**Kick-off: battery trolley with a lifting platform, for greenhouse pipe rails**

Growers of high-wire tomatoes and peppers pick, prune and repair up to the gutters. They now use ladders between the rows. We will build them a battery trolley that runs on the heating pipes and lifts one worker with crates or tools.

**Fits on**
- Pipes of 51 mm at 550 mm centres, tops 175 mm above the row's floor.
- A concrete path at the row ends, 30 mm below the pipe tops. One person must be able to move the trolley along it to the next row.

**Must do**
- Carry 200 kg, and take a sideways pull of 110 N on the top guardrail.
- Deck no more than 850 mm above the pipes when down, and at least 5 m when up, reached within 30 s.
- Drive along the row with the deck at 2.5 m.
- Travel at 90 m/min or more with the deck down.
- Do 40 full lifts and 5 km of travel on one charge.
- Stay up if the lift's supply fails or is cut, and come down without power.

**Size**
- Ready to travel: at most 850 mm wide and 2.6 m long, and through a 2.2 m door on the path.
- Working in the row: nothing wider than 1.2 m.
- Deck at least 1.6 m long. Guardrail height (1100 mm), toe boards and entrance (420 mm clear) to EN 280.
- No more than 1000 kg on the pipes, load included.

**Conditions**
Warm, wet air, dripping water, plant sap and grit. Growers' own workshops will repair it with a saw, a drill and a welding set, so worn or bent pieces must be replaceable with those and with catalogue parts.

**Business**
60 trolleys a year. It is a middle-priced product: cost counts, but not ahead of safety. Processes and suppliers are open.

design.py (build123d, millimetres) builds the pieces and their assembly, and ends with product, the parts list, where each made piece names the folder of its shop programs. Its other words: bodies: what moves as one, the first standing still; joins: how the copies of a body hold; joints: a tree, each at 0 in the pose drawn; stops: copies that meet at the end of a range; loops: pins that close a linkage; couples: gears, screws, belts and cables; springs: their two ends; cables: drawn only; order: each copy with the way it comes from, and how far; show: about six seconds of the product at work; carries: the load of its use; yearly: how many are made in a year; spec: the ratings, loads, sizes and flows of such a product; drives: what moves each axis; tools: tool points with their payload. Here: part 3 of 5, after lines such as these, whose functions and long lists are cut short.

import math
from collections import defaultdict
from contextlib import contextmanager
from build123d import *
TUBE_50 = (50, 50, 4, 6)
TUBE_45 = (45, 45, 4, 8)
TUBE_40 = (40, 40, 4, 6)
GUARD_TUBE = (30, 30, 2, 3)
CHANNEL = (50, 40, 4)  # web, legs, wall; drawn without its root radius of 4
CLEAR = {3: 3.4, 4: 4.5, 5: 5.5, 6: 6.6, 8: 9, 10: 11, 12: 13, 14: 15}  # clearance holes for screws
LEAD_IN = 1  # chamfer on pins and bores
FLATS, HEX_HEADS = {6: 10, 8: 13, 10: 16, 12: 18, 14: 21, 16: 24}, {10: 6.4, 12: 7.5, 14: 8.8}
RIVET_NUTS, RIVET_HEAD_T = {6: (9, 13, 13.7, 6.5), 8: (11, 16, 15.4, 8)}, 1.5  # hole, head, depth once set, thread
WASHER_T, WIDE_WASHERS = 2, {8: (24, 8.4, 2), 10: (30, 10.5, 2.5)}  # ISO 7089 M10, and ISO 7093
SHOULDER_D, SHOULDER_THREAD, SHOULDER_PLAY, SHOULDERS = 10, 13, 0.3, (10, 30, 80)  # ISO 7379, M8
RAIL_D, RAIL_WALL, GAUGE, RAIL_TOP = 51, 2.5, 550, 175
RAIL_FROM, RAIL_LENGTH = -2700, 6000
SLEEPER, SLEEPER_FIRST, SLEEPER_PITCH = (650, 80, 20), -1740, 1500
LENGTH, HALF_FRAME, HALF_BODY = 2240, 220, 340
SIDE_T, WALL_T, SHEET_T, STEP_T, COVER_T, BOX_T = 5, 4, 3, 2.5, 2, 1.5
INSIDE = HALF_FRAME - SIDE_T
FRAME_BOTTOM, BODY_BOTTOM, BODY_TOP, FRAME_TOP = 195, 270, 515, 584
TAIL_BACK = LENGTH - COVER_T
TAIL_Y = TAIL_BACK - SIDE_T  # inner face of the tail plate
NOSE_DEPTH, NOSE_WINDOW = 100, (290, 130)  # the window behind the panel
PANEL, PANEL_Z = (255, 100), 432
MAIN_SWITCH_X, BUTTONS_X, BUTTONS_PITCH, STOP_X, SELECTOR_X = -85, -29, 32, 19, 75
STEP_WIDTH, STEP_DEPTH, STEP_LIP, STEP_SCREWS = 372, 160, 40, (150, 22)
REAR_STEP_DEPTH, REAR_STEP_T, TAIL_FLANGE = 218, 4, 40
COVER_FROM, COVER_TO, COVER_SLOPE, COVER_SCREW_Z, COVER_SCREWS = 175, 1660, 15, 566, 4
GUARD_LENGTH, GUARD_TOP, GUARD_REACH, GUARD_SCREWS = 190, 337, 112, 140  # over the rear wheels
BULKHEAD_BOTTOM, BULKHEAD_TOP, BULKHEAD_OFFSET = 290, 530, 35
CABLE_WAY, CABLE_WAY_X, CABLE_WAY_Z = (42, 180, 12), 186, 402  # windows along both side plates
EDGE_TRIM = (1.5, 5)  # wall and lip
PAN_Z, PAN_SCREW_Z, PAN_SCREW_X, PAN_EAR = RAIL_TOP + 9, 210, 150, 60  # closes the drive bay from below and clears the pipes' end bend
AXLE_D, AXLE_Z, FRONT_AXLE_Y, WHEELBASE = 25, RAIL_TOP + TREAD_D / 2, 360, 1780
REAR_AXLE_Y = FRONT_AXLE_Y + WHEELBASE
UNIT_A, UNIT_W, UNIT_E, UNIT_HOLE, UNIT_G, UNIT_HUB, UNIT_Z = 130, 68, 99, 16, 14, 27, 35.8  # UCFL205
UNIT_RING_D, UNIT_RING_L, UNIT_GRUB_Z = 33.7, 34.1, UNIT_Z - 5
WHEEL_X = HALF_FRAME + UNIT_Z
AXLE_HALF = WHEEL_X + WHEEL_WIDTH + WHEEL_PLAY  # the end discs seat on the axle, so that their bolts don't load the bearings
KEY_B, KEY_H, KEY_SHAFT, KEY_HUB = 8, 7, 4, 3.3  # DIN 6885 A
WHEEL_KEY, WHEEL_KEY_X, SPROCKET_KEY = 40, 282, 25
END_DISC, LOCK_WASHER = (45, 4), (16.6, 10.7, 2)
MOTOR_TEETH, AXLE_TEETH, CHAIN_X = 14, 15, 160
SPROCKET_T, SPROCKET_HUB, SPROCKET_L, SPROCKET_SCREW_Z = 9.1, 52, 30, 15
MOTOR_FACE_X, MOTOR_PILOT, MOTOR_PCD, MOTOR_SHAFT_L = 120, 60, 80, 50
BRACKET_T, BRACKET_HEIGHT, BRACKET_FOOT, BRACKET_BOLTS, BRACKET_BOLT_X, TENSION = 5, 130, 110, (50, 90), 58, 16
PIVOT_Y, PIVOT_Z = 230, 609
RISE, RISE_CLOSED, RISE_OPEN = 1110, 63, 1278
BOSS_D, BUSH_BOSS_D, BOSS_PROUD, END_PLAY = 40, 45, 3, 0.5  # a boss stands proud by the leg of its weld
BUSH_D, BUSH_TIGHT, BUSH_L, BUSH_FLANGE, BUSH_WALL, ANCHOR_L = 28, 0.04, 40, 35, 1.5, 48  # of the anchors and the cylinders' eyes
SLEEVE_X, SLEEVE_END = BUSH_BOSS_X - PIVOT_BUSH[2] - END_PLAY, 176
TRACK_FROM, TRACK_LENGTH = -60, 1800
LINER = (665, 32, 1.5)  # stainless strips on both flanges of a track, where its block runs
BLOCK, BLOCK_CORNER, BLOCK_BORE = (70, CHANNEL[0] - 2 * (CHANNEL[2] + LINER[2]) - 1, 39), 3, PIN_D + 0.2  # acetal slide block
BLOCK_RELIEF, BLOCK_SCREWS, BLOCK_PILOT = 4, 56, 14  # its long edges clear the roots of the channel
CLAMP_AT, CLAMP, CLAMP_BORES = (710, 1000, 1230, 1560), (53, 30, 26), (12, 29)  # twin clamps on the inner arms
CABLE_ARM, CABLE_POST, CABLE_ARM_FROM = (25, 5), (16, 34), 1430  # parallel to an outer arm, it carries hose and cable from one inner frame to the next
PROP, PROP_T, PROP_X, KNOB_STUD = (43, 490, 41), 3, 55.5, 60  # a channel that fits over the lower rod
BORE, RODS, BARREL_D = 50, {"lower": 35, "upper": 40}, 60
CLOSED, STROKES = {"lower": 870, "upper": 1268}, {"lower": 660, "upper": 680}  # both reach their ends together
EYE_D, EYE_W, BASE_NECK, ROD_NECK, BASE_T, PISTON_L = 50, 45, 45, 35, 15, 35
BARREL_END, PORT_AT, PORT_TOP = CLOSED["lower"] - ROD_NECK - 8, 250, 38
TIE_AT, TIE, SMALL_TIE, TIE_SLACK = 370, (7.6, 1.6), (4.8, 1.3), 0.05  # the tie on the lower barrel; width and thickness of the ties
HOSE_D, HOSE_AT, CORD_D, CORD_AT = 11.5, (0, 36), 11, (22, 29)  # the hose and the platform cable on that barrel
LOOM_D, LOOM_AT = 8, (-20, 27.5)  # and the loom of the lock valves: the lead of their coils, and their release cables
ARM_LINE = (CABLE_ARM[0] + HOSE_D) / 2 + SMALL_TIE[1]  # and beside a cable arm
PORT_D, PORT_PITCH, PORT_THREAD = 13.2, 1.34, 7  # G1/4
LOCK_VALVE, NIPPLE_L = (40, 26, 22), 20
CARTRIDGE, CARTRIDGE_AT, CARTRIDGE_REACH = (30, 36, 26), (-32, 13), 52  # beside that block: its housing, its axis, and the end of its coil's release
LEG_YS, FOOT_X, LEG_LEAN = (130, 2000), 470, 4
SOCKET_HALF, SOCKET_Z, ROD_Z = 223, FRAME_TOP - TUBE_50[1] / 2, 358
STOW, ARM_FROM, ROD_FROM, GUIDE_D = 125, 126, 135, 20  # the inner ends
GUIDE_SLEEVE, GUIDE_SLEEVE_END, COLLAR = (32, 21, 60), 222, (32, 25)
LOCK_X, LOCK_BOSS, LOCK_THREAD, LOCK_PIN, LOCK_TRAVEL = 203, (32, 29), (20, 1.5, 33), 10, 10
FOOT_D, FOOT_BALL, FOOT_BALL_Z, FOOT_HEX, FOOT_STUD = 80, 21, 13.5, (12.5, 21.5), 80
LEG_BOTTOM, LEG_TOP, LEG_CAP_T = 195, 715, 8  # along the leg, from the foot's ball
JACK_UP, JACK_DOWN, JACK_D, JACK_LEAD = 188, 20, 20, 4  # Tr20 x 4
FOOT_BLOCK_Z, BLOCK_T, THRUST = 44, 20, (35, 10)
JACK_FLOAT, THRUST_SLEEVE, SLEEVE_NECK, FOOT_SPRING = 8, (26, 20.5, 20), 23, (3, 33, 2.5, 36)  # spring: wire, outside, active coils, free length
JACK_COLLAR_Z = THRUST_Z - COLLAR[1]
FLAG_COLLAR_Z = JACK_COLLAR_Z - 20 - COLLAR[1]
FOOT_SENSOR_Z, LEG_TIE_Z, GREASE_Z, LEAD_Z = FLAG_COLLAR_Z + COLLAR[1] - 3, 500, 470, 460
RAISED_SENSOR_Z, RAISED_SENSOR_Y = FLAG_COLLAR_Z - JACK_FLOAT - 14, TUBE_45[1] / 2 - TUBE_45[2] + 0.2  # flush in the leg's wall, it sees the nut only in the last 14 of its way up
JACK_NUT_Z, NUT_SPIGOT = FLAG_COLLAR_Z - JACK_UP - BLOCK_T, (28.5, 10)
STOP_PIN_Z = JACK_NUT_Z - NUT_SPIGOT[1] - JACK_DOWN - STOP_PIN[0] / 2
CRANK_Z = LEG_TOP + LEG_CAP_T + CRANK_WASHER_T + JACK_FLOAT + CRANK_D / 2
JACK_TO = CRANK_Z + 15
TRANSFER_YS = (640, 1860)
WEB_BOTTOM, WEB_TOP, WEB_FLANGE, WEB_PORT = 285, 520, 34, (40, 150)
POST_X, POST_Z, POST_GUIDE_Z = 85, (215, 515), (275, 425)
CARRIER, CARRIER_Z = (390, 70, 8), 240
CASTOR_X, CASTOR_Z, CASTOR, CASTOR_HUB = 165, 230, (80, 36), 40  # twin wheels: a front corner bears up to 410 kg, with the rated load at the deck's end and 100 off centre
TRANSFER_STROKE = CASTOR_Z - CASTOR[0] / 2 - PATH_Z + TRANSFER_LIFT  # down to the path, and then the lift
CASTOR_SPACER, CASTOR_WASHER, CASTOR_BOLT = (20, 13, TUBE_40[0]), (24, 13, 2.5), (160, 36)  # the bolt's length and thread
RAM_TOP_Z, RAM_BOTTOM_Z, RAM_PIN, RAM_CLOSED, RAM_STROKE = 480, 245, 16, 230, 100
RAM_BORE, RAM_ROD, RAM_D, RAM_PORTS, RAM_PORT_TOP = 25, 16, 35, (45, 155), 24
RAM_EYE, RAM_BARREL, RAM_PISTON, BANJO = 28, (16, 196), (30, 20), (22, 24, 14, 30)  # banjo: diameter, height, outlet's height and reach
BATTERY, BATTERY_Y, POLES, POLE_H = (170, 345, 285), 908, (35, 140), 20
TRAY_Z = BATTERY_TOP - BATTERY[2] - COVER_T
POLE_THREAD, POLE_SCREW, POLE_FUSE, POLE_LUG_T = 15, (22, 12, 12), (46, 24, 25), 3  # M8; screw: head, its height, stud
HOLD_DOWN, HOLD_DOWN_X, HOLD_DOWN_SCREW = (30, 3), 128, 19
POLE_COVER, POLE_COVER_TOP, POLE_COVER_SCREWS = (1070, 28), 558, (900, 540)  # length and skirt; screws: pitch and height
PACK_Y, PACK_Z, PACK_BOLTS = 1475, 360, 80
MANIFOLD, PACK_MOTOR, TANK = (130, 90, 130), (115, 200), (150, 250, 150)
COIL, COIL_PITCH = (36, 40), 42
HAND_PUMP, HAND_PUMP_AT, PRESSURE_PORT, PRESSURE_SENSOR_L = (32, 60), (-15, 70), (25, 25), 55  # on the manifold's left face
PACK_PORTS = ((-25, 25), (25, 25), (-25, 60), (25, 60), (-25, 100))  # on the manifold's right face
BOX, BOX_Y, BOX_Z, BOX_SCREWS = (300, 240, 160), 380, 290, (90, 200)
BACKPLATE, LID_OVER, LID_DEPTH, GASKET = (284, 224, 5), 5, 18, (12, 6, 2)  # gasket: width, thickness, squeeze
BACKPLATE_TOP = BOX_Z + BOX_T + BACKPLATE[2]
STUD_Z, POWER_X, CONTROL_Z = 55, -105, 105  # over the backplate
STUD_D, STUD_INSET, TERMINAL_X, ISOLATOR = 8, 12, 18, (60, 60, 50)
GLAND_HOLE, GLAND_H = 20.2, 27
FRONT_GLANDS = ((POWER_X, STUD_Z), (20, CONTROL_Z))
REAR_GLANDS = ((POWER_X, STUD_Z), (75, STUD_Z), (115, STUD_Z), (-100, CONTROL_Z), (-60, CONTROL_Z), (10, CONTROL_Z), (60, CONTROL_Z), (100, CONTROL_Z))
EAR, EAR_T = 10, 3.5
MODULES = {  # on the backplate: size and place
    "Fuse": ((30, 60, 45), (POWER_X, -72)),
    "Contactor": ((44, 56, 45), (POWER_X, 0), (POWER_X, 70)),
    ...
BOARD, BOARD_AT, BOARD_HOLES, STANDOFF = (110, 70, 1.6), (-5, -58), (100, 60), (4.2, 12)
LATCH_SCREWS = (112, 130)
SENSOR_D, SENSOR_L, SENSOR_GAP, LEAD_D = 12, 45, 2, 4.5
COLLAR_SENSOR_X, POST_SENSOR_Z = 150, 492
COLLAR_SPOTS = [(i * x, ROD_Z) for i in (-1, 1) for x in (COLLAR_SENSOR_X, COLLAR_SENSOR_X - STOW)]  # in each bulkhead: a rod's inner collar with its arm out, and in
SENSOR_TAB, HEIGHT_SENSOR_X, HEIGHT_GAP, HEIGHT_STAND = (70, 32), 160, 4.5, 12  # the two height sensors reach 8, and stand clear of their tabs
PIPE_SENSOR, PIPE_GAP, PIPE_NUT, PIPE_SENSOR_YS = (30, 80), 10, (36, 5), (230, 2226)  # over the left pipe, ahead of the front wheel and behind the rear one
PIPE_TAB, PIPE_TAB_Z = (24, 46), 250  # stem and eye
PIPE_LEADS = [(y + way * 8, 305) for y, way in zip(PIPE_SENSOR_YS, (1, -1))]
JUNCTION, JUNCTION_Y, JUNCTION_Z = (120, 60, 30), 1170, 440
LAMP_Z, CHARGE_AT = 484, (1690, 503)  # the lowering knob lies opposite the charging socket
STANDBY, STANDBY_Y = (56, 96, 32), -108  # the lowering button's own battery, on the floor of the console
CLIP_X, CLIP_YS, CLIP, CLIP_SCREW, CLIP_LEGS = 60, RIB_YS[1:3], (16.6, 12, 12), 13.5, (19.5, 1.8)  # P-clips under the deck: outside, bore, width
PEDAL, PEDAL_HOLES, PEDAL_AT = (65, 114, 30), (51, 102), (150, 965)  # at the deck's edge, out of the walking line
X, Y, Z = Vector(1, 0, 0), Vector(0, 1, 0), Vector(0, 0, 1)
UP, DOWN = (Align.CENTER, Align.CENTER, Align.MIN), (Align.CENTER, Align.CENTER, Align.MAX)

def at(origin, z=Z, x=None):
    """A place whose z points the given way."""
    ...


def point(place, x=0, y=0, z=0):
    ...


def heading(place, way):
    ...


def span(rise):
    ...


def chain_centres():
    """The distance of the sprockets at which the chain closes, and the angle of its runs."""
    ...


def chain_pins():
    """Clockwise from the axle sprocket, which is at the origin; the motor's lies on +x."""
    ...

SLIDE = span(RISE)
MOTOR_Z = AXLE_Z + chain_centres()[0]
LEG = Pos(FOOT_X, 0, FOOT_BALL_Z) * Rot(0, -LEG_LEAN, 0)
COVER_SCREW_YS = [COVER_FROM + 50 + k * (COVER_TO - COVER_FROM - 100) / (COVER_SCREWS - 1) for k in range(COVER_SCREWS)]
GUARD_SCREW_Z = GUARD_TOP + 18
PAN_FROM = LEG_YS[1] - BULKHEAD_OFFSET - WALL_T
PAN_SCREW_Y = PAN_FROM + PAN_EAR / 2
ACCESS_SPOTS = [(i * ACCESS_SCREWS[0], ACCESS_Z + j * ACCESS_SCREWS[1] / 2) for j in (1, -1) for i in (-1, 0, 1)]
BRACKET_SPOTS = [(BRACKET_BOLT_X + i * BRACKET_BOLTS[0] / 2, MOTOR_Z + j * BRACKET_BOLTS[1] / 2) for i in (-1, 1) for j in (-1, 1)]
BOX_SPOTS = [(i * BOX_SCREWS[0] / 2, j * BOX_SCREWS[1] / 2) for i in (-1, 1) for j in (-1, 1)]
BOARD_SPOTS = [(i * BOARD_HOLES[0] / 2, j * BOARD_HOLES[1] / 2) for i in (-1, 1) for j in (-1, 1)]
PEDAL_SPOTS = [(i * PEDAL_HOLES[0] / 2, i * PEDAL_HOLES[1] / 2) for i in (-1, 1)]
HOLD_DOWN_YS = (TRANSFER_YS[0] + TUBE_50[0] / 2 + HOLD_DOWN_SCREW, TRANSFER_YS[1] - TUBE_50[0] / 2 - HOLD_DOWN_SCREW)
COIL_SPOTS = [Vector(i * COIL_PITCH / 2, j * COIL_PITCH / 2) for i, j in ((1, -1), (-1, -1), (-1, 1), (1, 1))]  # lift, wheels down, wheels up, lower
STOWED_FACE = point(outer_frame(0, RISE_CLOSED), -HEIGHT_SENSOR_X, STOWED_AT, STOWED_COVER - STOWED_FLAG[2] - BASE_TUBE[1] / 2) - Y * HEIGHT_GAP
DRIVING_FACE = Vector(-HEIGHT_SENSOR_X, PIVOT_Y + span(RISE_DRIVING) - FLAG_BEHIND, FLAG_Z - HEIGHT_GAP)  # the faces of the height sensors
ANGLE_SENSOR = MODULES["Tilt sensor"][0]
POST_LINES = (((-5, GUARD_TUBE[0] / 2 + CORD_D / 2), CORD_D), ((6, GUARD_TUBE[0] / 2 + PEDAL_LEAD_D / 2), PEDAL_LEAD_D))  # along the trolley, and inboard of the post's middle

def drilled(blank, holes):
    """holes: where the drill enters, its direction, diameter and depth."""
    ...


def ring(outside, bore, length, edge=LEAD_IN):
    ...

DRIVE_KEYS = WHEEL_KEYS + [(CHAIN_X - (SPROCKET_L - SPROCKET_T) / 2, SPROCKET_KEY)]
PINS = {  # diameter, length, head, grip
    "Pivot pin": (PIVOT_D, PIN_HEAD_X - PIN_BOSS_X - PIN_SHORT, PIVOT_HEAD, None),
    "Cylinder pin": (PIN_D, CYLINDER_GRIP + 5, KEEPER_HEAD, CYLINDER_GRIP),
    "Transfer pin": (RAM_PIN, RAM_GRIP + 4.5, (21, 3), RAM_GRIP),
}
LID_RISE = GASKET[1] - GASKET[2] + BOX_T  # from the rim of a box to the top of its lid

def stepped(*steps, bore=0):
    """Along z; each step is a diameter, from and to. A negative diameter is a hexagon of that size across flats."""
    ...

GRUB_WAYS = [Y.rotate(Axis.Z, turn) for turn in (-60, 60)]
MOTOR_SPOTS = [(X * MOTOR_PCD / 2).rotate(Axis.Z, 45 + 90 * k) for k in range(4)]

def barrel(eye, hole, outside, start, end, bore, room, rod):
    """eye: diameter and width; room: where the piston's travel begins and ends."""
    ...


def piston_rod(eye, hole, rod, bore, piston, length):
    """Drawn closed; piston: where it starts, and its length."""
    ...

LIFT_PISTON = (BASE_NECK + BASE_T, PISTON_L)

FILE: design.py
def lift_barrel(which):
    """A steel pipe leads from the port to the cap end."""
    with BuildPart() as body:
        add(barrel((EYE_D, EYE_W), BUSH_D, BARREL_D, BASE_NECK, BARREL_END, BORE, (LIFT_PISTON[0], sum(LIFT_PISTON) + STROKES[which]), RODS[which]))
        with Locations((PORT_AT, 0, PORT_TOP)):
            Cylinder(LOCK_VALVE[1] / 2, PORT_TOP - BORE / 2 - 1, align=DOWN)
        with Locations(at((BASE_NECK + 5, 0, PORT_TOP - 6), X)):
            Cylinder(5, PORT_AT - BASE_NECK - 5, align=UP)
    return drilled(body.part, [((PORT_AT, 0, PORT_TOP), -Z, PORT_D, PORT_THREAD + 2)])


def make_lower_barrel():
    return lift_barrel("lower")


def make_upper_barrel():
    return lift_barrel("upper")

def make_lower_rod():
    return piston_rod((EYE_D, EYE_W), BUSH_D, RODS["lower"], BORE, LIFT_PISTON, CLOSED["lower"])


def make_upper_rod():
    return piston_rod((EYE_D, EYE_W), BUSH_D, RODS["upper"], BORE, LIFT_PISTON, CLOSED["upper"])


def make_lock_valve(tee):
    """A hollow bolt holds it on the cylinder's port, with no hose between them. The lower cylinder's is a tee, whose second nipple feeds the upper one's."""
    with BuildPart() as valve:
        Box(*LOCK_VALVE, align=UP)
        chamfer(valve.edges().filter_by(Axis.X), 2)
        Cylinder(PORT_D / 2, PORT_THREAD, align=DOWN)
        with Locations(at((0, 0, LOCK_VALVE[2] / 2), X)):
            add(stepped((-17, -LOCK_VALVE[0] / 2 - NIPPLE_L, LOCK_VALVE[0] / 2 + NIPPLE_L * tee)))
        with Locations((0, 2 - LOCK_VALVE[1] / 2, 0)):
            Box(*CARTRIDGE, align=(Align.MIN, Align.MAX, Align.MIN))
        with Locations(at((0, *CARTRIDGE_AT), -X)):
            add(stepped((-22, 0, 4), (COIL[0], 4, 4 + COIL[1]), (14, 4 + COIL[1], CARTRIDGE_REACH)))
    return valve.part


def make_ram_barrel():
    with BuildPart() as body:
        add(barrel((RAM_EYE, TUBE_50[0] - 1), RAM_PIN + 0.05, RAM_D, *RAM_BARREL, RAM_BORE, (RAM_PISTON[0], sum(RAM_PISTON) + RAM_STROKE), RAM_ROD))
        with Locations(*[at((x, RAM_PORT_TOP, 0), Y) for x in RAM_PORTS]):
            Cylinder(BANJO[0] / 2, RAM_PORT_TOP - RAM_BORE / 2 - 0.5, align=DOWN)
    return drilled(body.part, [((x, RAM_PORT_TOP, 0), -Y, PORT_D, PORT_THREAD + 2) for x in RAM_PORTS])


def make_ram_rod():
    return piston_rod((RAM_EYE, TUBE_40[0] - 1), RAM_PIN + 0.05, RAM_ROD, RAM_BORE, RAM_PISTON, RAM_CLOSED)


def make_banjo():
    diameter, height, outlet, reach = BANJO
    with BuildPart() as banjo:
        add(stepped((PORT_D, -PORT_THREAD, 0), (diameter, 0, height - 2), (-19, height - 2, height + 3)))
        with Locations(at((0, 0, outlet), X)):
            Cylinder(7, reach, align=UP)
    return banjo.part


def make_power_pack():
    """The manifold stands on z = 0, with the valve coils on top, the hand pump on the left, the motor in front and the tank behind."""
    with BuildPart() as pack:
        with Locations((0, MANIFOLD[1] / 2, 1)):
            Box(*TANK, align=(Align.CENTER, Align.MIN, Align.MIN))
        fillet(pack.edges().filter_by(Axis.Y) + pack.edges().group_by(Axis.Y)[-1], 18)
        with Locations((0, TANK[1] - 20, TANK[2])):  # filler and breather
            Cylinder(22, 20, align=UP)
        with Locations(at((0, -MANIFOLD[1] / 2, MANIFOLD[2] / 2), -Y)):
            Cylinder(PACK_MOTOR[0] / 2, PACK_MOTOR[1], align=UP)
            with Locations(*[(i * TERMINAL_X, 0, PACK_MOTOR[1]) for i in (-1, 1)]):
                Cylinder(STUD_D, STUD_INSET, align=UP)
        Box(*MANIFOLD, align=UP)
        with Locations(*[spot + Z * MANIFOLD[2] for spot in COIL_SPOTS]):
            Cylinder(COIL[0] / 2, COIL[1], align=UP)
        with Locations(*[at((MANIFOLD[0] / 2, y, z), X) for y, z in PACK_PORTS]):
            add(stepped((-17, 0, NIPPLE_L)))
        with Locations(at((-MANIFOLD[0] / 2, *HAND_PUMP_AT), -X)):
            add(stepped((HAND_PUMP[0], 0, HAND_PUMP[1]), (HAND_PUMP[0] / 2, HAND_PUMP[1], 1.5 * HAND_PUMP[1])))  # its lever plugs on, and is left off
    return drilled(pack.part, [((i * PACK_BOLTS / 2, 0, 0), Z, 10, 25) for i in (-1, 1)] + [((-MANIFOLD[0] / 2, *PRESSURE_PORT), X, PORT_D, PORT_THREAD + 2)])


def make_pressure_sensor():
    return stepped((PORT_D, -PORT_THREAD, 0), (-22, 0, 10), (20, 10, PRESSURE_SENSOR_L - 12), (SENSOR_D, PRESSURE_SENSOR_L - 12, PRESSURE_SENSOR_L))


def make_hose_clamp():
    """Its bores run along y."""
    with BuildPart() as clamp:
        Box(*CLAMP, align=UP)
        fillet(clamp.edges().filter_by(Axis.Y).group_by(Axis.Z)[-1], 4)
        with Locations(*[at((i * CLAMP_BORES[1] / 2, 0, CLAMP[2] / 2), Y) for i in (-1, 1)]):
            Cylinder(CLAMP_BORES[0] / 2, CLAMP[1], mode=Mode.SUBTRACT)
        Cylinder(CLEAR[6] / 2, CLAMP[2], align=UP, mode=Mode.SUBTRACT)
        Cylinder(RIVET_NUTS[6][1] / 2 + 0.5, RIVET_HEAD_T, align=UP, mode=Mode.SUBTRACT)
    return clamp.part


def cable_tie(size, bar, lines):
    """Drawn tight round a bar along z (width, height, corner radius) and the lines on it (place, diameter); its head lies on -y."""
    (width, thickness), (across_x, across_y, radius) = size, bar
    corners = {(i * (across_x / 2 - radius), j * (across_y / 2 - radius)) for i in (-1, 1) for j in (-1, 1)}
    with BuildPart() as tie:
        for grow, mode in ((thickness, Mode.ADD), (0, Mode.SUBTRACT)):
            with BuildSketch():
                for centre, diameter in [(corner, 2 * radius) for corner in sorted(corners)] + list(lines):
                    with Locations(centre):
                        Circle(diameter / 2 + grow + TIE_SLACK)
                make_hull()
            extrude(amount=width / 2, both=True, mode=mode)
        with Locations(at((0, -across_y / 2 - TIE_SLACK, 0), -Y)):
            Box(1.6 * width, 1.6 * width, width, align=UP)
    return tie.part


def make_cable_tie():
    return cable_tie(TIE, (BARREL_D, BARREL_D, BARREL_D / 2), ((HOSE_AT, HOSE_D), (CORD_AT, CORD_D), (LOOM_AT, LOOM_D)))


def make_arm_tie():
    return cable_tie(SMALL_TIE, (*CABLE_ARM, 0), [((ARM_LINE, 0), HOSE_D)])


def make_post_tie():
    return cable_tie(SMALL_TIE, (*GUARD_TUBE[:2], GUARD_TUBE[3]), POST_LINES)


def make_leg_tie():
    return cable_tie(SMALL_TIE, (*TUBE_45[:2], TUBE_45[3]), [((0, (TUBE_45[1] + LEAD_D) / 2), LEAD_D)])


def make_p_clip():
    """Its legs lie on z = 0, and the cable runs along y."""
    outside, bore, width = CLIP
    with BuildPart() as clip:
        with BuildSketch(Plane.XZ):
            Rectangle(*CLIP_LEGS, align=(Align.MIN, Align.MIN))
            with Locations((0, outside / 2)):
                Circle(outside / 2)
                Circle(bore / 2, mode=Mode.SUBTRACT)
        extrude(amount=width / 2, both=True)
    return drilled(clip.part, [(X * CLIP_SCREW, Z, 5.3, CLIP_LEGS[1])])


# ---------------------------------------------------------------- bought fittings of the stabilisers

def make_plunger_body():
    """The hexagon seats on z = 0."""
    return stepped((LOCK_THREAD[0], -LOCK_THREAD[2], 0), (-22, 0, 10), bore=LOCK_PIN + 0.1)


def make_plunger_knob():
    with BuildPart() as knob:
        add(stepped((LOCK_PIN, -LOCK_THREAD[2] - LOCK_TRAVEL, 10), (20, 10, 28), (33, 28, 42)))
        rims = knob.edges().filter_by(GeomType.CIRCLE).sort_by(Axis.Z)
        chamfer(rims[0], LEAD_IN)
        fillet(knob.edges().filter_by(GeomType.CIRCLE).filter_by(lambda e: e.radius > 15), 5)
    return knob.part


def make_foot_base():
    with BuildPart() as base:
        with BuildSketch(Plane.XZ):
            Polygon((0, 0), (FOOT_D / 2, 0), (FOOT_D / 2, 6), (FOOT_BALL - 5, 19), (0, 19), align=None)
        revolve(axis=Axis.Z)
        with Locations((0, 0, FOOT_BALL_Z)):
            Sphere(FOOT_BALL / 2 + 0.02, mode=Mode.SUBTRACT)
    return base.part


def make_foot_stud():
    """The ball's centre is the origin."""
    with BuildPart() as stud:
        Sphere(FOOT_BALL / 2)
        add(stepped((12, 0, FOOT_HEX[0]), (-FLATS[16], *FOOT_HEX), (16, FOOT_HEX[1], FOOT_HEX[1] + FOOT_STUD)))
    return stud.part


def make_thrust_bearing():
    return ring(THRUST[0], JACK_D + 0.05, THRUST[1], 0.3)  # both washers and the balls as one piece


def make_star_knob():
    with BuildPart() as knob:
        add(stepped((8, -KNOB_STUD, 0), (16, 0, 13), (40, 13, 25)))
        with Locations((0, 0, 13)):
            with PolarLocations(23, 7):
                Cylinder(6, 12, align=UP, mode=Mode.SUBTRACT)
    return knob.part


# ---------------------------------------------------------------- bought electrics

POLE_TOPS = [Vector(-POLES[0], i * POLES[1], BATTERY[2] + POLE_H) for i in (-1, 1)]


def make_battery():
    with BuildPart() as battery:
        Box(*BATTERY, align=UP)
        fillet(battery.edges().filter_by(Axis.Z), 6)
        with Locations(*POLE_TOPS):
            Cylinder(9, POLE_H, align=DOWN)
        with Locations((0, 0, BATTERY[2])):
            with GridLocations(0, 42, 1, 6):  # filler caps
                Cylinder(13, 8, align=UP)
    return drilled(battery.part, [(pole, -Z, 8, POLE_THREAD) for pole in POLE_TOPS])


def make_pole_screw():
    head, height, stud = POLE_SCREW
    return stepped((8, -stud, 0), (head, 0, height / 2), (-FLATS[10], height / 2, height))


def make_pole_fuse():
    """Its lug lies on z = 0, on the pole; the fuses lie beside it on +x."""
    length, width, height = POLE_FUSE
    with BuildPart() as holder:
        with Locations((width / 2, 0, 7)):
            Box(length, width, height, align=(Align.MIN, Align.CENTER, Align.MAX))
        fillet(holder.edges().filter_by(Axis.Z), 3)
        with BuildSketch():
            SlotCenterPoint((width / 2, 0), (0, 0), width - 4)
            Circle(8.4 / 2, mode=Mode.SUBTRACT)
        extrude(amount=POLE_LUG_T)
    return holder.part


def module(size, studs=False, hole=CLEAR[4]):
    """A housing on z = 0 with an ear at each end of x."""
    with BuildPart() as housing:
        Box(*size, align=UP)
        chamfer(housing.edges().group_by(Axis.Z)[-1], 1.5)
        Box(size[0] + 2 * EAR, 16, EAR_T, align=UP)
        if studs:
            with GridLocations(0, size[1] - 2 * STUD_INSET, 1, 2):
                Cylinder(STUD_D / 2, STUD_Z + 7, align=UP)
    return drilled(housing.part, [((i * (size[0] + EAR) / 2, 0, 0), Z, hole, EAR_T) for i in (-1, 1)])


def make_fuse():
    return module(MODULES["Fuse"][0], studs=True)


def make_contactor():
    return module(MODULES["Contactor"][0], studs=True)


def make_plc():
    return module(MODULES["PLC"][0])


def make_drive_controller():
    return module(MODULES["Drive controller"][0])


def make_tilt_sensor():
    return module(MODULES["Tilt sensor"][0])


def make_angle_sensor():
    return module(ANGLE_SENSOR)


def make_sensor_junction():
    return module(JUNCTION)


def make_standby_battery():
    return module(STANDBY, hole=CLEAR[3])


def make_proximity_sensor():
    """The sensing face lies on z = 0."""
    return stepped((SENSOR_D, 0, SENSOR_L))


def make_pipe_sensor():
    """The sensing face lies on z = 0."""
    return stepped((PIPE_SENSOR[0], 0, PIPE_SENSOR[1]))


def make_pipe_sensor_nut():
    return stepped((-PIPE_NUT[0], 0, PIPE_NUT[1]), bore=PIPE_SENSOR[0])


def make_standoff():
    return stepped((STANDOFF[0], 0, STANDOFF[1]), bore=3)


def make_gland():
    with BuildPart() as gland:
        add(stepped((20, -9, 0), (-25, 0, 6.5), (21, 6.5, 10), (-24, 10, 20), (23, 20, GLAND_H), bore=13))
        fillet(gland.edges().filter_by(GeomType.CIRCLE).group_by(Axis.Z)[-1].sort_by(SortBy.RADIUS)[-1], 4)
    return gland.part


def make_gland_nut():
    return stepped((-26, 0, 6), bore=20)


def make_grommet(hole, panel):
    return stepped((hole + 2, -2, 0), (hole, 0, panel), (hole + 6, panel, panel + 2), bore=hole - 6)


def make_edge_trim():
    """A U-section all round a cable window, in a web that lies on z = 0."""
    (width, height, radius), (wall, lip) = CABLE_WAY, EDGE_TRIM
    with BuildPart() as trim:
        for grow, start, end in ((lip, -wall, 0), (0, 0, WALL_T), (lip, WALL_T, WALL_T + wall)):
            with BuildSketch(Plane.XY.offset(start)):
                RectangleRounded(width + 2 * grow, height + 2 * grow, radius + grow)
                RectangleRounded(width - 2 * wall, height - 2 * wall, radius - wall, mode=Mode.SUBTRACT)
            extrude(amount=end - start)
    return trim.part


LID_TOP = BOX[2] + LID_RISE


def make_lid_catch():
    """Drawn shut. Its back lies on z = 0, and y runs up from the floor of the box to the claw."""
    foot, stand = LATCH_SCREWS[0] - 8, LID_OVER / 2
    with BuildPart() as catch:
        with Locations((0, foot, 0)):
            Box(20, LATCH_SCREWS[1] + 8 - foot, 1.5, align=(Align.CENTER, Align.MIN, Align.MIN))
        with Locations(*[(i * 8.5, foot, 0) for i in (-1, 1)]):
            Box(3, LATCH_SCREWS[1] + 8 - foot, 11, align=(Align.CENTER, Align.MIN, Align.MIN))
        with Locations((0, LATCH_SCREWS[1] + 4, stand)):
            Box(18, LID_TOP + 1.5 - LATCH_SCREWS[1] - 4, 1.5, align=(Align.CENTER, Align.MIN, Align.MIN))
        with Locations((0, LID_TOP, stand)):
            Box(18, 1.5, 14, align=(Align.CENTER, Align.MIN, Align.MAX))
    return drilled(catch.part, [((0, y, 0), Z, 3.2, 1.5) for y in LATCH_SCREWS])


OPERATOR, BUTTON_BARREL, BLOCK_DEPTH = (22, -13, 0), (19, -16, 0), 44  # the threaded barrels behind a panel


def make_emergency_stop():
    with BuildPart() as stop:
        add(stepped(OPERATOR, (29.5, 0, 11), (22, 11, 20), (40, 20, 39)))
        fillet(stop.edges().filter_by(GeomType.CIRCLE).sort_by(Axis.Z)[-1], 9)
    return stop.part


def make_selector():
    with BuildPart() as selector:
        add(stepped(OPERATOR, (29.5, 0, 11)))
        Box(7, 29, 26, align=UP)
        chamfer(selector.edges().group_by(Axis.Z)[-1], 1.5)
    return selector.part


def make_main_switch():
    with BuildPart() as switch:
        add(stepped(OPERATOR, (30, 0, 14)))
        with BuildSketch():
            RectangleRounded(42, 42, 5)
        extrude(amount=7)
        Box(9, 36, 28, align=UP)
        chamfer(switch.edges().group_by(Axis.Z)[-1], 1.5)
    return switch.part


def make_speed_knob():
    return stepped((20, -BLOCK_DEPTH, OPERATOR[1]), OPERATOR, (29.5, 0, 6), (23, 6, 24))


def make_warning_lamp():
    with BuildPart() as lamp:
        add(stepped((20, -BLOCK_DEPTH, OPERATOR[1]), OPERATOR, (29, 0, 12)))
        fillet(lamp.edges().filter_by(GeomType.CIRCLE).sort_by(Axis.Z)[-1], 5)
    return lamp.part


def make_charging_socket():
    with BuildPart() as socket:
        add(stepped((20, -BLOCK_DEPTH, OPERATOR[1]), OPERATOR, (30, 0, 10)))
        with Locations((0, 0, 10)):
            with GridLocations(11, 0, 2, 1):
                Cylinder(3, 20, align=DOWN, mode=Mode.SUBTRACT)
            with Locations((0, 9, 0)):  # keyway
                Box(4, 4, 10, align=DOWN, mode=Mode.SUBTRACT)
    return socket.part


def make_lowering_knob():
    with BuildPart() as knob:
        add(stepped((12, -BLOCK_DEPTH, OPERATOR[1]), OPERATOR, (29.5, 0, 4), (12, 4, 18), (34, 18, 28)))
        fillet(knob.edges().filter_by(GeomType.CIRCLE).filter_by(lambda e: e.radius > 16), 4)
    return knob.part


def make_steel_button():
    return stepped((17, -30, BUTTON_BARREL[1]), BUTTON_BARREL, (22, 0, 2), (14.5, 2, 2.5))


def make_button_nut():
    return stepped((-22, 0, 3), bore=BUTTON_BARREL[0])


def make_panel_nut():
    return stepped((29, 0, 6), bore=OPERATOR[0])


def make_contact_block():
    with BuildPart() as block:
        Cylinder(29 / 2, 14, align=UP)
        with Locations((0, 0, 14)):
            Box(30, 38, BLOCK_DEPTH - 14, align=UP)
        Cylinder(OPERATOR[0] / 2, 13, align=UP, mode=Mode.SUBTRACT)
    return block.part


def make_isolator():
    with BuildPart() as switch:
        Box(*ISOLATOR, align=UP)
        fillet(switch.edges().filter_by(Axis.Z), 6)
        with Locations(*[(i * TERMINAL_X, 0, ISOLATOR[2]) for i in (-1, 1)]):
            Cylinder(STUD_D, STUD_INSET, align=UP)
        Cylinder(OPERATOR[0] / 2, 13, align=UP, mode=Mode.SUBTRACT)
    return switch.part


def make_foot_switch():
    """The foot comes from -y, and the cable leaves at +y."""
    width, length, height = PEDAL
    with BuildPart() as pedal:
        Box(width, length, EAR_T, align=UP)
        with BuildSketch(Plane.YZ):
            Polygon((12 - length / 2, 0), (length / 2 - 12, 0), (length / 2 - 12, height - 6), (12 - length / 2, height), align=None)
        extrude(amount=width / 2, both=True)
        fillet(pedal.edges().filter_by(Axis.X).group_by(Axis.Z)[-1], 6)
        with Locations(at((0, 0, height / 2), Y)):
            Cylinder(7, length / 2 + 10, align=UP)
    return drilled(pedal.part, [((x, y, 0), Z, CLEAR[4], EAR_T) for x, y in PEDAL_SPOTS])


# ---------------------------------------------------------------- putting it together

PLACES, BODIES, JOINS, ORDER = defaultdict(list), defaultdict(list), [], []
JOINTS, STOPS, LOOPS, COUPLES, SPRINGS = [], [], [], [], []
BENCH = [(Location(), "rails", ORDER)]  # the frame that places are given in, the body they go to, and its list of steps
SIDES = (-1, 1)


def numbers(vector):
    return [round(v, 6) + 0 for v in vector]


def here(position):
    return numbers(point(BENCH[-1][0], *position))


def toward(way):
    return numbers(heading(BENCH[-1][0], way))


def way_in(moves):
    """The moves lead from a piece's place outward."""
    if len(moves) > 1:
        return {"path": [toward(move) for move in moves]}
    return {"from": toward(moves[0].normalized()), "travel": round(moves[0].length, 1)}


@contextmanager
def on(body=None, frame=Location()):
    BENCH.append((BENCH[-1][0] * frame, body or BENCH[-1][1], BENCH[-1][2]))
    yield
    BENCH.pop()


@contextmanager
def group(name, *moves, **more):
    """What is fitted inside is built aside, and then put in as one."""
    frame, body, steps = BENCH[-1]
    BENCH.append((frame, body, []))
    yield
    steps += [{"group": name, "steps": BENCH.pop()[2]}, {"put": ["@" + name], **way_in(moves), **more}]


def fit(piece, place, *moves, body=None, unit=False, back=60, in_place=None, **joins):
    """Places a copy. Without moves it comes along its own z from so far back; with unit it comes with the copy before."""
    frame, bench_body, steps = BENCH[-1]
    PLACES[piece].append(frame * place)
    copy = f"{piece}-{len(PLACES[piece])}"
    BODIES[body or bench_body].append(copy)
    for kind, others in joins.items():
        JOINS.extend([copy, other, kind] for other in ([others] if isinstance(others, str) else others))
    if unit:
        steps[-1]["put"].append(copy)
    elif in_place:
        steps.append({"put": [copy], "in_place": in_place})
    else:
        steps.append({"put": [copy], **(way_in(moves or [heading(place, Z) * back]) if steps else {})})
    return copy


def joint(name, kind, base, moves, position, axis, reach=None, **more):
    JOINTS.append({"name": name, "type": kind, "on": base, "moves": moves, "at": here(position), "axis": toward(axis), **more})
    if reach:
        JOINTS[-1]["range"] = numbers(reach)


def stop(name, position, *between):
    STOPS.append({"joint": name, "at": round(position, 6), "between": list(between)})


def loop(first, second, position, slot=None):
    """slot: the way along which the pin is free in the first body."""
    LOOPS.append({"between": [first, second], "at": here(position), "axis": [1, 0, 0], **({"type": "slot", "along": toward(slot)} if slot else {})})


def spring(copy, first, start, second, end):
    SPRINGS.append({"copy": copy, "from": [first, here(start)], "to": [second, here(end)]})


def beyond(place, distance):
    """On the far side of a wall, facing away from it."""
    return place * Pos(0, 0, -distance) * Rot(180, 0, 0)


def bolted(bolt, nut, place, grip, *nut_moves, back=60):
    fit(bolt, place, back=back)
    fit(nut, beyond(place, grip), *nut_moves, back=25)


def clipped_pin(name, place, *moves, shim_at=None):
    diameter, length, _, grip = PINS[name]
    fit(name, place, *moves, back=length + 2)
    if shim_at:
        fit(f"Shim ring {diameter}", beyond(place, shim_at), back=12)
    fit(f"Circlip {diameter}", beyond(place, grip + 0.05), back=8)


def pivoted(piece, place, body, seats):
    """A flat piece between two washers on each of its shoulder screws; seats: where they stand, by body."""
    for base, seat in seats.items():
        fit("Washer M10", seat, body=base, back=10)
    copy = fit(piece, place, body=body, back=10)
    for base, seat in seats.items():
        fit("Washer M10", seat * Pos(0, 0, SHOULDERS[0] - WASHER_T), body=base, back=10)
        fit("Short shoulder screw", seat, body=base, back=SHOULDERS[0] + SHOULDER_THREAD + 2)
    return copy


def hose_clamp(seat, tube):
    fit("Rivet nut M6", seat, back=20, crimp=tube)
    fit("Hose clamp", seat)
    fit("Screw M6x40", seat * Pos(0, 0, CLAMP[2]))


def plunger(name, place, base):
    """Returns the pin that catches."""
    fit("Plunger body", place, body=base)
    with on(frame=place):
        joint(name, "slide", base, name, (0, 0, 0), Z, (0, LOCK_TRAVEL))
    return fit("Plunger knob", place, body=name, unit=True)


def control(name, place, panel):
    fit(name, place)
    behind = {"Steel button": "Button nut", "Main switch": "Isolator", "Emergency stop": "Stop contacts", "Selector": "Selector contacts"}.get(name, "Panel nut")
    fit(behind, beyond(place, panel), back=45)


def sensor(face, back, wall, name="Proximity sensor"):
    """Screwed through a wall, whose far side lies so far behind the sensing face, and locked."""
    fit(name, at(face, back), back=wall + 3)
    fit("Sensor nut", at(Vector(face) + back * wall, back), back=SENSOR_L - wall + 2)


def gland(place):
    fit("Gland", place, back=20)
    fit("Gland nut", beyond(place, BOX_T), back=9)


def eared(name, place, size):
    fit(name, place)
    for i in SIDES:
        fit("Screw M4x8", place * Pos(i * (size[0] + EAR) / 2, 0, EAR_T))


def clinch_nut(face, wall, sheet):
    """face: where the screw enters the sheet."""
    fit("Clinch nut", beyond(face, wall), back=10, press=sheet)


def anchored_track(side, **joins):
    """In a frame whose origin is the fixed pivot."""
    track = fit("Track", at((side * HALF_FRAME, 0, 0), Y, Z * -side), X * side * 60, **joins)
    for way in SIDES:
        middle = (side * (HALF_FRAME - CHANNEL[1] + LINER[1] / 2), TRACK_FROM + TRACK_LENGTH - LINER[0] / 2, way * (CHANNEL[0] / 2 - CHANNEL[2]))
        fit("Track liner", at(middle, Z * -way, Y), X * -side * 60, weld=track)
    seat = at((side * (SLEEVE_END + END_PLAY + BUSH_WALL), 0, 0), X * side)
    return fit("Anchor boss", seat, weld=track), seat


def bushes(bosses):
    for boss, seat in bosses:
        fit("Bush", seat, back=-BUSH_L - 2, press=boss)


def slide_blocks(level, base):
    """In a frame whose origin is the fixed pivot."""
    for side, hand in zip(SIDES, ("left", "right")):
        name = f"{level} {hand} block"
        block = at((side * (SLEEVE_END + END_PLAY + BLOCK[2]), SLIDE, 0), X * -side)
        fit("Slide block", block, body=name)
        if name == "lower left block":
            fit("Height flag", block * Pos(0, 0, BLOCK[2]), body=name)
            for i in SIDES:
                fit("Tapping screw 4.8", block * Pos(i * BLOCK_SCREWS / 2, 0, BLOCK[2] + COVER_T), body=name)
        joint(name, "slide", base, name, (side * (SLEEVE_END + BLOCK[2] / 2), SLIDE, 0), Y, (span(RISE_OPEN) - SLIDE, span(RISE_CLOSED) - SLIDE))
        loop(name, {"lower": "inner 1", "upper": "outer 4"}[level], (side * (SLEEVE_END + BLOCK[2] / 2), SLIDE, 0))


def build_rails():
    supports = [fit("Rail support", Pos(0, y, 0)) for y in range(SLEEPER_FIRST, RAIL_FROM + RAIL_LENGTH, SLEEPER_PITCH)]
    for side in SIDES:
        fit("Rail pipe", at((side * GAUGE / 2, RAIL_FROM, RAIL_TOP - RAIL_D / 2), Y), Z * 100, rests=supports)


def build_frame():
    left = fit("Side plate", at((-HALF_FRAME, 0, 0), X))
    cross = [fit("Tail plate", at((0, TAIL_Y, 0), -Y), X * 60)]
    cross += [fit(f"{end} bulkhead", at((0, y + way * BULKHEAD_OFFSET, 0), Y * way, X * -way), X * 60) for end, y, way in zip(("Front", "Rear"), LEG_YS, (1, -1))]
    cross += [fit("Shelf", Pos(0, y, z), X * 60) for y, z in ((BOX_Y, BOX_Z), (BATTERY_Y, TRAY_Z), (PACK_Y, PACK_Z))]
    fit("Battery tray", Pos(0, BATTERY_Y, TRAY_Z), weld="Shelf-2")
    for y in TRANSFER_YS:
        webs = [fit("Transfer web", at((0, y + way * TUBE_50[0] / 2, 0), Y * way, X * -way), X * 60) for way in SIDES]
        for side in SIDES:
            fit("Post guide", Pos(side * POST_X, y, 0), Z * 260, weld=webs)
        cross += webs
    JOINS.extend([left, other, "weld"] for other in cross)
    plates = [left, fit("Side plate", at((INSIDE, 0, 0), X), weld=cross)]
    with group("nose", -Y * 120):
        nose = fit("Nose", at((0, 0, 0), -Y), weld=plates)
        for face in [at((x, 0, z), -Y) for x, z in ACCESS_SPOTS] + [Pos(i * STEP_SCREWS[0], NOSE_DEPTH - STEP_SCREWS[1], FRAME_TOP) for i in SIDES]:
            clinch_nut(face, SHEET_T, nose)
    for face, back in ((STOWED_FACE, -Y), (DRIVING_FACE, -Z)):
        fit("Sensor tab", at(Vector(-INSIDE, face.Y, face.Z) + back * HEIGHT_STAND, back), Z * 60, weld=left)
    for y in PIPE_SENSOR_YS:
        fit("Pipe tab", at((-HALF_FRAME, y, PIPE_TAB_Z), Z, -X), -X * 60, weld=left)
    for y in LEG_YS:
        socket = fit("Arm socket", at((0, y, SOCKET_Z), X), Z * 80, weld=plates)
        for side, plate in zip(SIDES, plates):
            fit("Lock boss", Pos(side * LOCK_X, y, FRAME_TOP), weld=socket)
            fit("Guide sleeve", at((side * (GUIDE_SLEEVE_END - GUIDE_SLEEVE[2]), y, ROD_Z), X * side), back=70, weld=plate)
    with on(frame=Pos(0, PIVOT_Y, PIVOT_Z)):
        bushes([anchored_track(side, weld=plate) for side, plate in zip(SIDES, plates)])
    for side, plate in zip(SIDES, plates):
        for spot in [(y, LEAD_Z) for y in LEG_YS] + PIPE_LEADS:
            fit("Lead grommet", at((side * INSIDE, *spot), X * side), back=20, snap=plate)
        for y, web in zip(HOLD_DOWN_YS, ("Transfer web-2", "Transfer web-3")):
            clinch_nut(Pos(side * HOLD_DOWN_X, y, WEB_TOP), WALL_T, web)
        fit("Grommet", at((side * CABLE_WAY_X, PAN_FROM, LAMP_Z), Y), back=20, snap="Rear bulkhead-1")
        for y in TRANSFER_YS:
            for way in SIDES:
                fit("Edge trim", at((side * CABLE_WAY_X, y + way * TUBE_50[0] / 2, CABLE_WAY_Z), Y * way), in_place="wound")  # pushed on along the edge


CHAIN = at((CHAIN_X, REAR_AXLE_Y, AXLE_Z), -X, Z)


def key(length, x, y, z, way, shaft):
    fit(f"Key {length}", at(Vector(x, y, z) + way * (AXLE_D / 2 - KEY_SHAFT), way, X), back=12, press=shaft)


def keyed_sprocket(name, z, way, shaft):
    key(SPROCKET_KEY, DRIVE_KEYS[-1][0], REAR_AXLE_Y, z, way, shaft)
    place = at((CHAIN_X, REAR_AXLE_Y, z), -X, way)
    fit(name, place, X * 200)
    fit("Set screw M6x10", place * at((AXLE_D / 2 - KEY_SHAFT + KEY_H + 10, 0, SPROCKET_SCREW_Z), X), back=20)

def build_drive():
    pins, centre = chain_pins(), X * chain_centres()[0]
    seated = min(pins, key=lambda pin: -pin.X)
    axle_way, motor_way = heading(CHAIN, min(pins, key=lambda pin: pin.X).normalized()), heading(CHAIN, (seated - centre).normalized())
    for name, y, way in (("front axle", FRONT_AXLE_Y, Y), ("drive axle", REAR_AXLE_Y, axle_way)):
        with on(name):
            with group(name, -Z * 120):
                shaft = fit(name.capitalize(), at((0, y, AXLE_Z), X, way))
                if name == "drive axle":
                    keyed_sprocket("Axle sprocket", AXLE_Z, way, shaft)
            for side in SIDES:
                seat = at((side * HALF_FRAME, y, AXLE_Z), X * side, Y * side)
                fit("Bearing housing", seat, body="chassis", back=110)
                fit("Bearing ring", seat, unit=True)
                for grub in GRUB_WAYS:
                    fit("Set screw M6x5", seat * at(Z * UNIT_GRUB_Z + grub * (AXLE_D / 2 + 5), grub, Z), back=15)
                with on("chassis"):
                    for i in SIDES:
                        bolted("Bolt M14x40", "Lock nut M14", seat * Pos(i * UNIT_E / 2, 0, UNIT_G), UNIT_G + SIDE_T)
                key(WHEEL_KEY, side * WHEEL_KEY_X, y, AXLE_Z, way, shaft)
                fit("Rail wheel", at((side * WHEEL_X, y, AXLE_Z), X * side, way), back=70)
                end = at((side * AXLE_HALF, y, AXLE_Z), X * side, way)
                fit("End disc", end)
                fit("Lock washer", end * Pos(0, 0, END_DISC[1]))
                fit("Bolt M10x25", end * Pos(0, 0, END_DISC[1] + LOCK_WASHER[2]))
        joint(name, "hinge", "chassis", name, (0, y, AXLE_Z), -X)
    face = at((MOTOR_FACE_X, REAR_AXLE_Y, MOTOR_Z), X, -Z)
    with group("motor", -Y * 45, Z * 260):
        fit("Gearmotor", face)
        shaft = fit("Gearmotor shaft", at(face.position, X, motor_way), body="motor", unit=True)
        fit("Motor bracket", face, back=180)
        for spot in MOTOR_SPOTS:
            fit("Screw M8x20", face * Pos(spot + Z * BRACKET_T))
        with on("motor"):
            keyed_sprocket("Motor sprocket", MOTOR_Z, motor_way, shaft)
    for x, z in BRACKET_SPOTS:
        seat = at((x, TAIL_BACK, z), Y)
        fit("Washer M10", seat)
        fit("Bolt M10x25", seat * Pos(0, 0, WASHER_T))
        fit("Lock nut M10", beyond(seat, SIDE_T + BRACKET_T), -Y * 16, *((Z * 60, -Y * 70, Z * 100) if z > MOTOR_Z else (-Z * 260,)))
    fit("Chain", CHAIN, in_place="wound")
    joint("motor", "hinge", "chassis", "motor", face.position, -X)
    COUPLES.append({"follows": "motor", "drive": "drive axle", "between": ["Motor sprocket-1", "Axle sprocket-1"], "belt": "Chain-1"})


def build_arm_sensors():
    reach = COLLAR[0] / 2 + SENSOR_GAP
    for y, way in zip(LEG_YS, (1, -1)):
        for x, z in COLLAR_SPOTS:
            sensor((x, y + way * reach, z), Y * way, BULKHEAD_OFFSET + WALL_T - reach)


def build_transfer(name, y, way):
    """way: the side that the ram's ports face."""
    half = TUBE_40[0] / 2
    with on(name, Pos(0, y, 0)):
        with group(name, -Z * 340):
            plate = fit("Carrier plate", at((0, -half, 0), -Y))
            posts = [fit("Transfer post", Pos(side * POST_X, 0, 0), Y * 60, weld=plate) for side in SIDES]
            fit("Carrier plate", at((0, half, 0), Y, -X), weld=posts)
            for side, hand in zip(SIDES, ("left", "right")):
                centre, reach = at((side * CASTOR_X, 0, CASTOR_Z), Y * way), half + CARRIER[2] + CASTOR_HUB
                fit("Wheel spacer", centre * Pos(0, 0, -half), -Z * 80)
                for out, end in zip(SIDES, ("front", "rear")):
                    face, wheel = at((side * CASTOR_X, out * reach, CASTOR_Z), Y * out), f"{name} {hand} {end} wheel"
                    hub = face * Pos(0, 0, -CASTOR_HUB / 2)
                    fit("Castor sleeve", hub)
                    fit("Castor hub", hub, body=wheel, unit=True)
                    fit("Castor tyre", hub, body=wheel, unit=True)
                    fit("Washer M12", face, back=10)
                    joint(wheel, "hinge", name, wheel, hub.position, Y)
                bolted("Axle bolt", "Lock nut M12", centre * Pos(0, 0, reach + CASTOR_WASHER[2]), 2 * (reach + CASTOR_WASHER[2]), back=CASTOR_BOLT[0] + 5)
        ram = at((0, 0, RAM_TOP_Z), X * way, -Z)
        case = fit("Ram barrel", ram, Z * 320, body="chassis")
        rod = fit("Ram rod", ram * Pos(RAM_TOP_Z - RAM_BOTTOM_Z - RAM_CLOSED, 0, 0), unit=True)
        clipped_pin("Transfer pin", at((0, -way * (half + CARRIER[2]), RAM_BOTTOM_Z), Y * -way), shim_at=2 * (half + CARRIER[2]))
        with on("chassis"):
            clipped_pin("Transfer pin", at((0, way * (TUBE_50[0] / 2 + WALL_T), RAM_TOP_Z), Y * way), Y * way * 100, Z * 150)
            for port in RAM_PORTS:
                fit("Banjo", at((0, way * RAM_PORT_TOP, RAM_TOP_Z - port), Y * way), back=20)
            sensor((-POST_X, -half - SENSOR_GAP, POST_SENSOR_Z), -Y, TUBE_50[0] / 2 + WALL_T - half - SENSOR_GAP)
        joint(name, "slide", "chassis", name, (0, 0, RAM_TOP_Z), -Z, (0, TRANSFER_STROKE))
        stop(name, TRANSFER_STROKE, rod, case)


def build_electrical_box():
    with group("electrical box", Z * 400):
        box = fit("Electrical box", Location())
        with on(frame=Pos(0, 0, BACKPLATE_TOP - BOX_Z)):
            with group("backplate", Z * 200):
                plate = fit("Backplate", Pos(0, 0, -BACKPLATE[2]))
                for name, (size, *spots) in MODULES.items():
                    for spot in spots:
                        eared(name, Pos(*spot), size)
                with on(frame=Pos(*BOARD_AT, STANDOFF[1] - BACKPLATE[2])):
                    for spot in BOARD_SPOTS:
                        fit("Standoff", Pos(*spot, -STANDOFF[1]), back=-20, press=plate)
                    fit("Relay board", Location())
                    for spot in BOARD_SPOTS:
                        fit("Screw M3x6", Pos(*spot, BOARD[2]))
            for side, glands in zip(SIDES, (FRONT_GLANDS, REAR_GLANDS)):
                for x, z in glands:
                    gland(at((x, side * BOX[1] / 2, z), Y * side))
        with group("box lid", Z * 40):
            lid = fit("Box lid", at((0, 0, LID_TOP), -Z))
            fit("Lid gasket", at((0, 0, LID_TOP - BOX_T), -Z), glue=lid, rests=box)  # the two catches squeeze it by a third
        for side in SIDES:
            wall = at((side * BOX[0] / 2, 0, 0), X * side, Y * side)
            fit("Lid catch", wall)  # lever and claw as one piece
            for z in LATCH_SCREWS:
                fit("Tapping screw 2.9", wall * Pos(0, z, 1.5))
    for spot in BOX_SPOTS:  # these and the catches' screws are set in sealant
        fit("Screw M5x10", at((*spot, -SHEET_T), -Z), back=25)


def build_equipment():
    with on(frame=Pos(0, PACK_Y, PACK_Z)):
        fit("Power pack", Location(), Z * 320)
        fit("Pressure sensor", at((-MANIFOLD[0] / 2, *PRESSURE_PORT), -X), back=20)
        for i in SIDES:
            fit("Bolt M10x25", at((i * PACK_BOLTS / 2, 0, -SHEET_T), -Z))
    eared("Sensor junction", at((-INSIDE, JUNCTION_Y, JUNCTION_Z), X, Z), JUNCTION)
    sensor(STOWED_FACE, -Y, HEIGHT_STAND + WALL_T, "Height sensor")
    fit("Height sensor", at(DRIVING_FACE, -Z), Z * 50)
    fit("Sensor nut", at(DRIVING_FACE - Z * (HEIGHT_STAND + WALL_T), -Z), Z * (HEIGHT_STAND + WALL_T - SENSOR_L - 2), X * 60, Z * 150)
    for y in PIPE_SENSOR_YS:
        fit("Pipe sensor", Pos(-GAUGE / 2, y, RAIL_TOP + PIPE_GAP), back=-40)
        fit("Pipe sensor nut", Pos(-GAUGE / 2, y, PIPE_TAB_Z - PIPE_NUT[1]), back=-PIPE_SENSOR[1])
        fit("Pipe sensor nut", Pos(-GAUGE / 2, y, PIPE_TAB_Z + SIDE_T), back=20)
    for side in SIDES:
        with on(frame=Pos(0, BATTERY_Y, TRAY_Z + COVER_T) * Rot(0, 0, 90 - 90 * side) * Pos(BATTERY[0] / 2, 0, 0)):
            fit("Battery", Location(), Z * 420)
            for pole in POLE_TOPS:
                fused = side < 0 and pole.Y < 0  # the plus pole
                if fused:
                    fit("Pole fuse", Pos(pole))
                fit("Pole screw", Pos(pole + Z * POLE_LUG_T * fused))
    for side in SIDES:
        start = HOLD_DOWN_YS[side > 0] + side * 15
        with group(f"hold-down {side}", Z * 140):
            bar = fit("Hold-down", at((side * (HOLD_DOWN_X - HOLD_DOWN[0] / 2), start, WEB_TOP), Y * -side, X * side))
            for i in SIDES:
                fit("Separator", at((side * HOLD_DOWN_X, BATTERY_Y + i * BATTERY[1] / 3, WEB_TOP), -Z, Y), glue=bar)
        for y in HOLD_DOWN_YS:
            fit("Screw M6x12", Pos(side * HOLD_DOWN_X, y, WEB_TOP + HOLD_DOWN[1]))
    with on(frame=Pos(0, sum(HOLD_DOWN_YS) / 2, 0)):
        fit("Pole cover", Pos(0, 0, POLE_COVER_TOP), back=100)
        for side in SIDES:
            for i in SIDES:
                skirt = HOLD_DOWN_X - HOLD_DOWN[0] / 2 + HOLD_DOWN[1] + BOX_T
                fit("Screw M5x8", at((side * skirt, i * POLE_COVER_SCREWS[0] / 2, POLE_COVER_SCREWS[1]), X * side), back=20)
    with on(frame=Pos(0, BOX_Y, BOX_Z)):
        build_electrical_box()
    control("Warning lamp", at((-CABLE_WAY_X, TAIL_BACK, LAMP_Z), Y), SIDE_T)
    for side, name in zip(SIDES, ("Charging socket", "Lowering knob")):
        control(name, at((side * HALF_FRAME, *CHARGE_AT), X * side), SIDE_T)
    with on(frame=at((0, 0, 0), -Y)):
        with group("panel", Z * 100):
            fit("Access plate", Location())
            fit("Panel face", Pos(0, 0, BOX_T))
            for name, x, rise in (("Main switch", MAIN_SWITCH_X, 0), ("Steel button", BUTTONS_X, BUTTONS_PITCH / 2), ("Steel button", BUTTONS_X, -BUTTONS_PITCH / 2),
                                  ("Emergency stop", STOP_X, 0), ("Selector", SELECTOR_X, 0)):
                control(name, Pos(x, PANEL_Z + rise, 2 * BOX_T), 2 * BOX_T)
        for spot in ACCESS_SPOTS:
            fit("Screw M6x10", Pos(*spot, BOX_T))


def pinned_collar(place, shaft, *moves):
    collar = fit("Collar", place, *moves)
    fit("Spring pin 6x32", place * at((0, 0, COLLAR[1] / 2), Y), back=40, press=[collar, shaft])
    return collar


STABILISERS = {f"{end} {hand}": Pos(0, y, 0) * Rot(0, 0, turn) for end, y in zip(("front", "rear"), LEG_YS) for hand, turn in (("left", 180), ("right", 0))}
CRANK_TURN = -360 / JACK_LEAD  # degrees for each mm that a foot rises


def build_stabiliser(corner):
    """In a frame whose x points outward."""
    arm, jack, crank, foot, lock = (f"{corner} {part}" for part in ("arm", "jack", "crank", "foot", "lock"))
    up = heading(LEG, Z)
    with on(arm):
        with group(arm, X * 130):
            leg = fit("Leg", LEG)
            cap = fit("Leg cap", LEG * Pos(0, 0, LEG_TOP), weld=leg)
            tube = fit("Stabiliser arm", at((0, 0, SOCKET_Z), X, Z), -X * 40, weld=leg)
            rod = fit("Guide rod", at((0, 0, ROD_Z), X, Z), -X * 40, weld=leg)
            outer = pinned_collar(at((GUIDE_SLEEVE_END + STOW, 0, ROD_Z), X), rod, -X * 250)
            with on(foot, LEG):
                with group(foot, -Z * 580):
                    inner = fit("Inner leg", Location())
                    nut = fit("Jack nut", Pos(0, 0, JACK_NUT_Z), weld=inner)
                    fit("Foot block", Pos(0, 0, FOOT_BLOCK_Z), back=-40, weld=inner)
                    with on(crank):
                        screw = fit("Jack screw", Location(), back=80)
                        fit("Spring pin 5x24", at((0, 0, STOP_PIN_Z), X), back=40, press=screw)
                        collar = pinned_collar(Pos(0, 0, FLAG_COLLAR_Z), screw, Z * 150)
                        pinned_collar(Pos(0, 0, JACK_COLLAR_Z), screw, Z * 110)
                    with on(jack, Pos(0, 0, LEG_TOP - THRUST_SLEEVE[2])):
                        fit("Thrust bearing", Pos(0, 0, -THRUST[1]), back=80)
                        shoulder = fit("Thrust sleeve", Location(), back=80)
                        spring(fit("Foot spring", Location(), back=80), jack, (0, 0, 0), arm, (0, 0, THRUST_SLEEVE[2]))
                    with group(corner + " swivel foot", -Z * 70):
                        fit("Foot stud", Location())
                        fit("Foot base", Rot(0, LEG_LEAN, 0) * Pos(0, 0, -FOOT_BALL_Z), unit=True)
                        fit("Foot nut", Pos(0, 0, FOOT_BLOCK_Z - 8), back=80)
                washer = fit("Crank washer", Pos(0, 0, LEG_TOP + LEG_CAP_T + JACK_FLOAT), body=jack)
                with on(crank, Pos(0, 0, CRANK_Z)):
                    fit("Crank", Location(), Y * 40)
                    fit("Set screw M6x10", Pos(0, 0, JACK_TO - CRANK_Z))
            with on(frame=LEG):
                reach = COLLAR[0] / 2 + SENSOR_GAP
                for y, z in ((reach, FOOT_SENSOR_Z), (RAISED_SENSOR_Y, RAISED_SENSOR_Z)):
                    sensor((0, y, z), Y, TUBE_45[1] / 2 - y)
                fit("Grease nipple", at((-TUBE_45[0] / 2, 0, GREASE_Z), -X), back=20)
                fit("Leg tie", Pos(0, 0, LEG_TIE_Z), in_place="tied", tie=leg)
        inner_collar = pinned_collar(at((GUIDE_SLEEVE_END - GUIDE_SLEEVE[2] - COLLAR[1], 0, ROD_Z), X), rod, -X * 40)
    catch = plunger(lock, Pos(LOCK_X, 0, FRAME_TOP + LOCK_BOSS[1]), "chassis")
    sleeve = f"Guide sleeve-{list(STABILISERS).index(corner) + 1}"
    joint(arm, "slide", "chassis", arm, (LOCK_X, 0, SOCKET_Z), -X, (0, STOW), after={lock: LOCK_TRAVEL, crank: JACK_UP * CRANK_TURN}, holds_by=[catch, tube])
    joint(jack, "slide", arm, jack, point(LEG, z=LEG_TOP), -up, (0, JACK_FLOAT), after={crank: JACK_UP * CRANK_TURN}, holds_by="load")
    joint(crank, "hinge", jack, crank, point(LEG, z=LEG_TOP), up, (JACK_UP * CRANK_TURN, 0))
    joint(foot, "slide", jack, foot, point(LEG, z=JACK_NUT_Z), up, (0, JACK_UP))  # to a level floor; the stop pin allows JACK_DOWN more
    COUPLES.append({"follows": foot, "drive": crank, "ratio": 1 / CRANK_TURN, "between": [nut, screw]})
    stop(arm, 0, inner_collar, sleeve)
    stop(arm, STOW, outer, sleeve)
    stop(jack, 0, shoulder, cap)
    stop(jack, JACK_FLOAT, washer, cap)
    stop(foot, JACK_UP, nut, collar)


def build_covers():
    fit("Drive pan", Pos(0, 0, PAN_Z), -Z * 135, Y * 400)
    for side in SIDES:
        fit("Screw M5x8", at((side * (HALF_FRAME + BOX_T), PAN_SCREW_Y, PAN_SCREW_Z), X * side), X * side * 40, -Y * 120, X * side * 300)
        fit("Screw M5x8", at((side * PAN_SCREW_X, TAIL_BACK + BOX_T, PAN_SCREW_Z), Y))
    fit("Front step", Pos(0, 0, FRAME_TOP))
    fit("Rear step", at((0, TAIL_BACK, FRAME_TOP), Z, -X))
    for i in SIDES:
        fit("Screw M6x10", Pos(i * STEP_SCREWS[0], NOSE_DEPTH - STEP_SCREWS[1], FRAME_TOP + STEP_T))
        fit("Screw M5x10", Pos(i * STEP_SCREWS[0], TAIL_Y - STEP_SCREWS[1], FRAME_TOP + REAR_STEP_T))
    for side in SIDES:
        fit("Side cover", at((side * HALF_BODY, (COVER_FROM + COVER_TO) / 2, 0), X * side, Y * side), back=130)
        fit("Wheel guard", at((side * HALF_FRAME, REAR_AXLE_Y, GUARD_TOP), Z, Y * -side), X * side * 130)
        for y, z in [(y, COVER_SCREW_Z) for y in COVER_SCREW_YS] + [(REAR_AXLE_Y + i * GUARD_SCREWS / 2, GUARD_SCREW_Z) for i in SIDES]:
            fit("Screw M5x8", at((side * (HALF_FRAME + COVER_T), y, z), X * side))
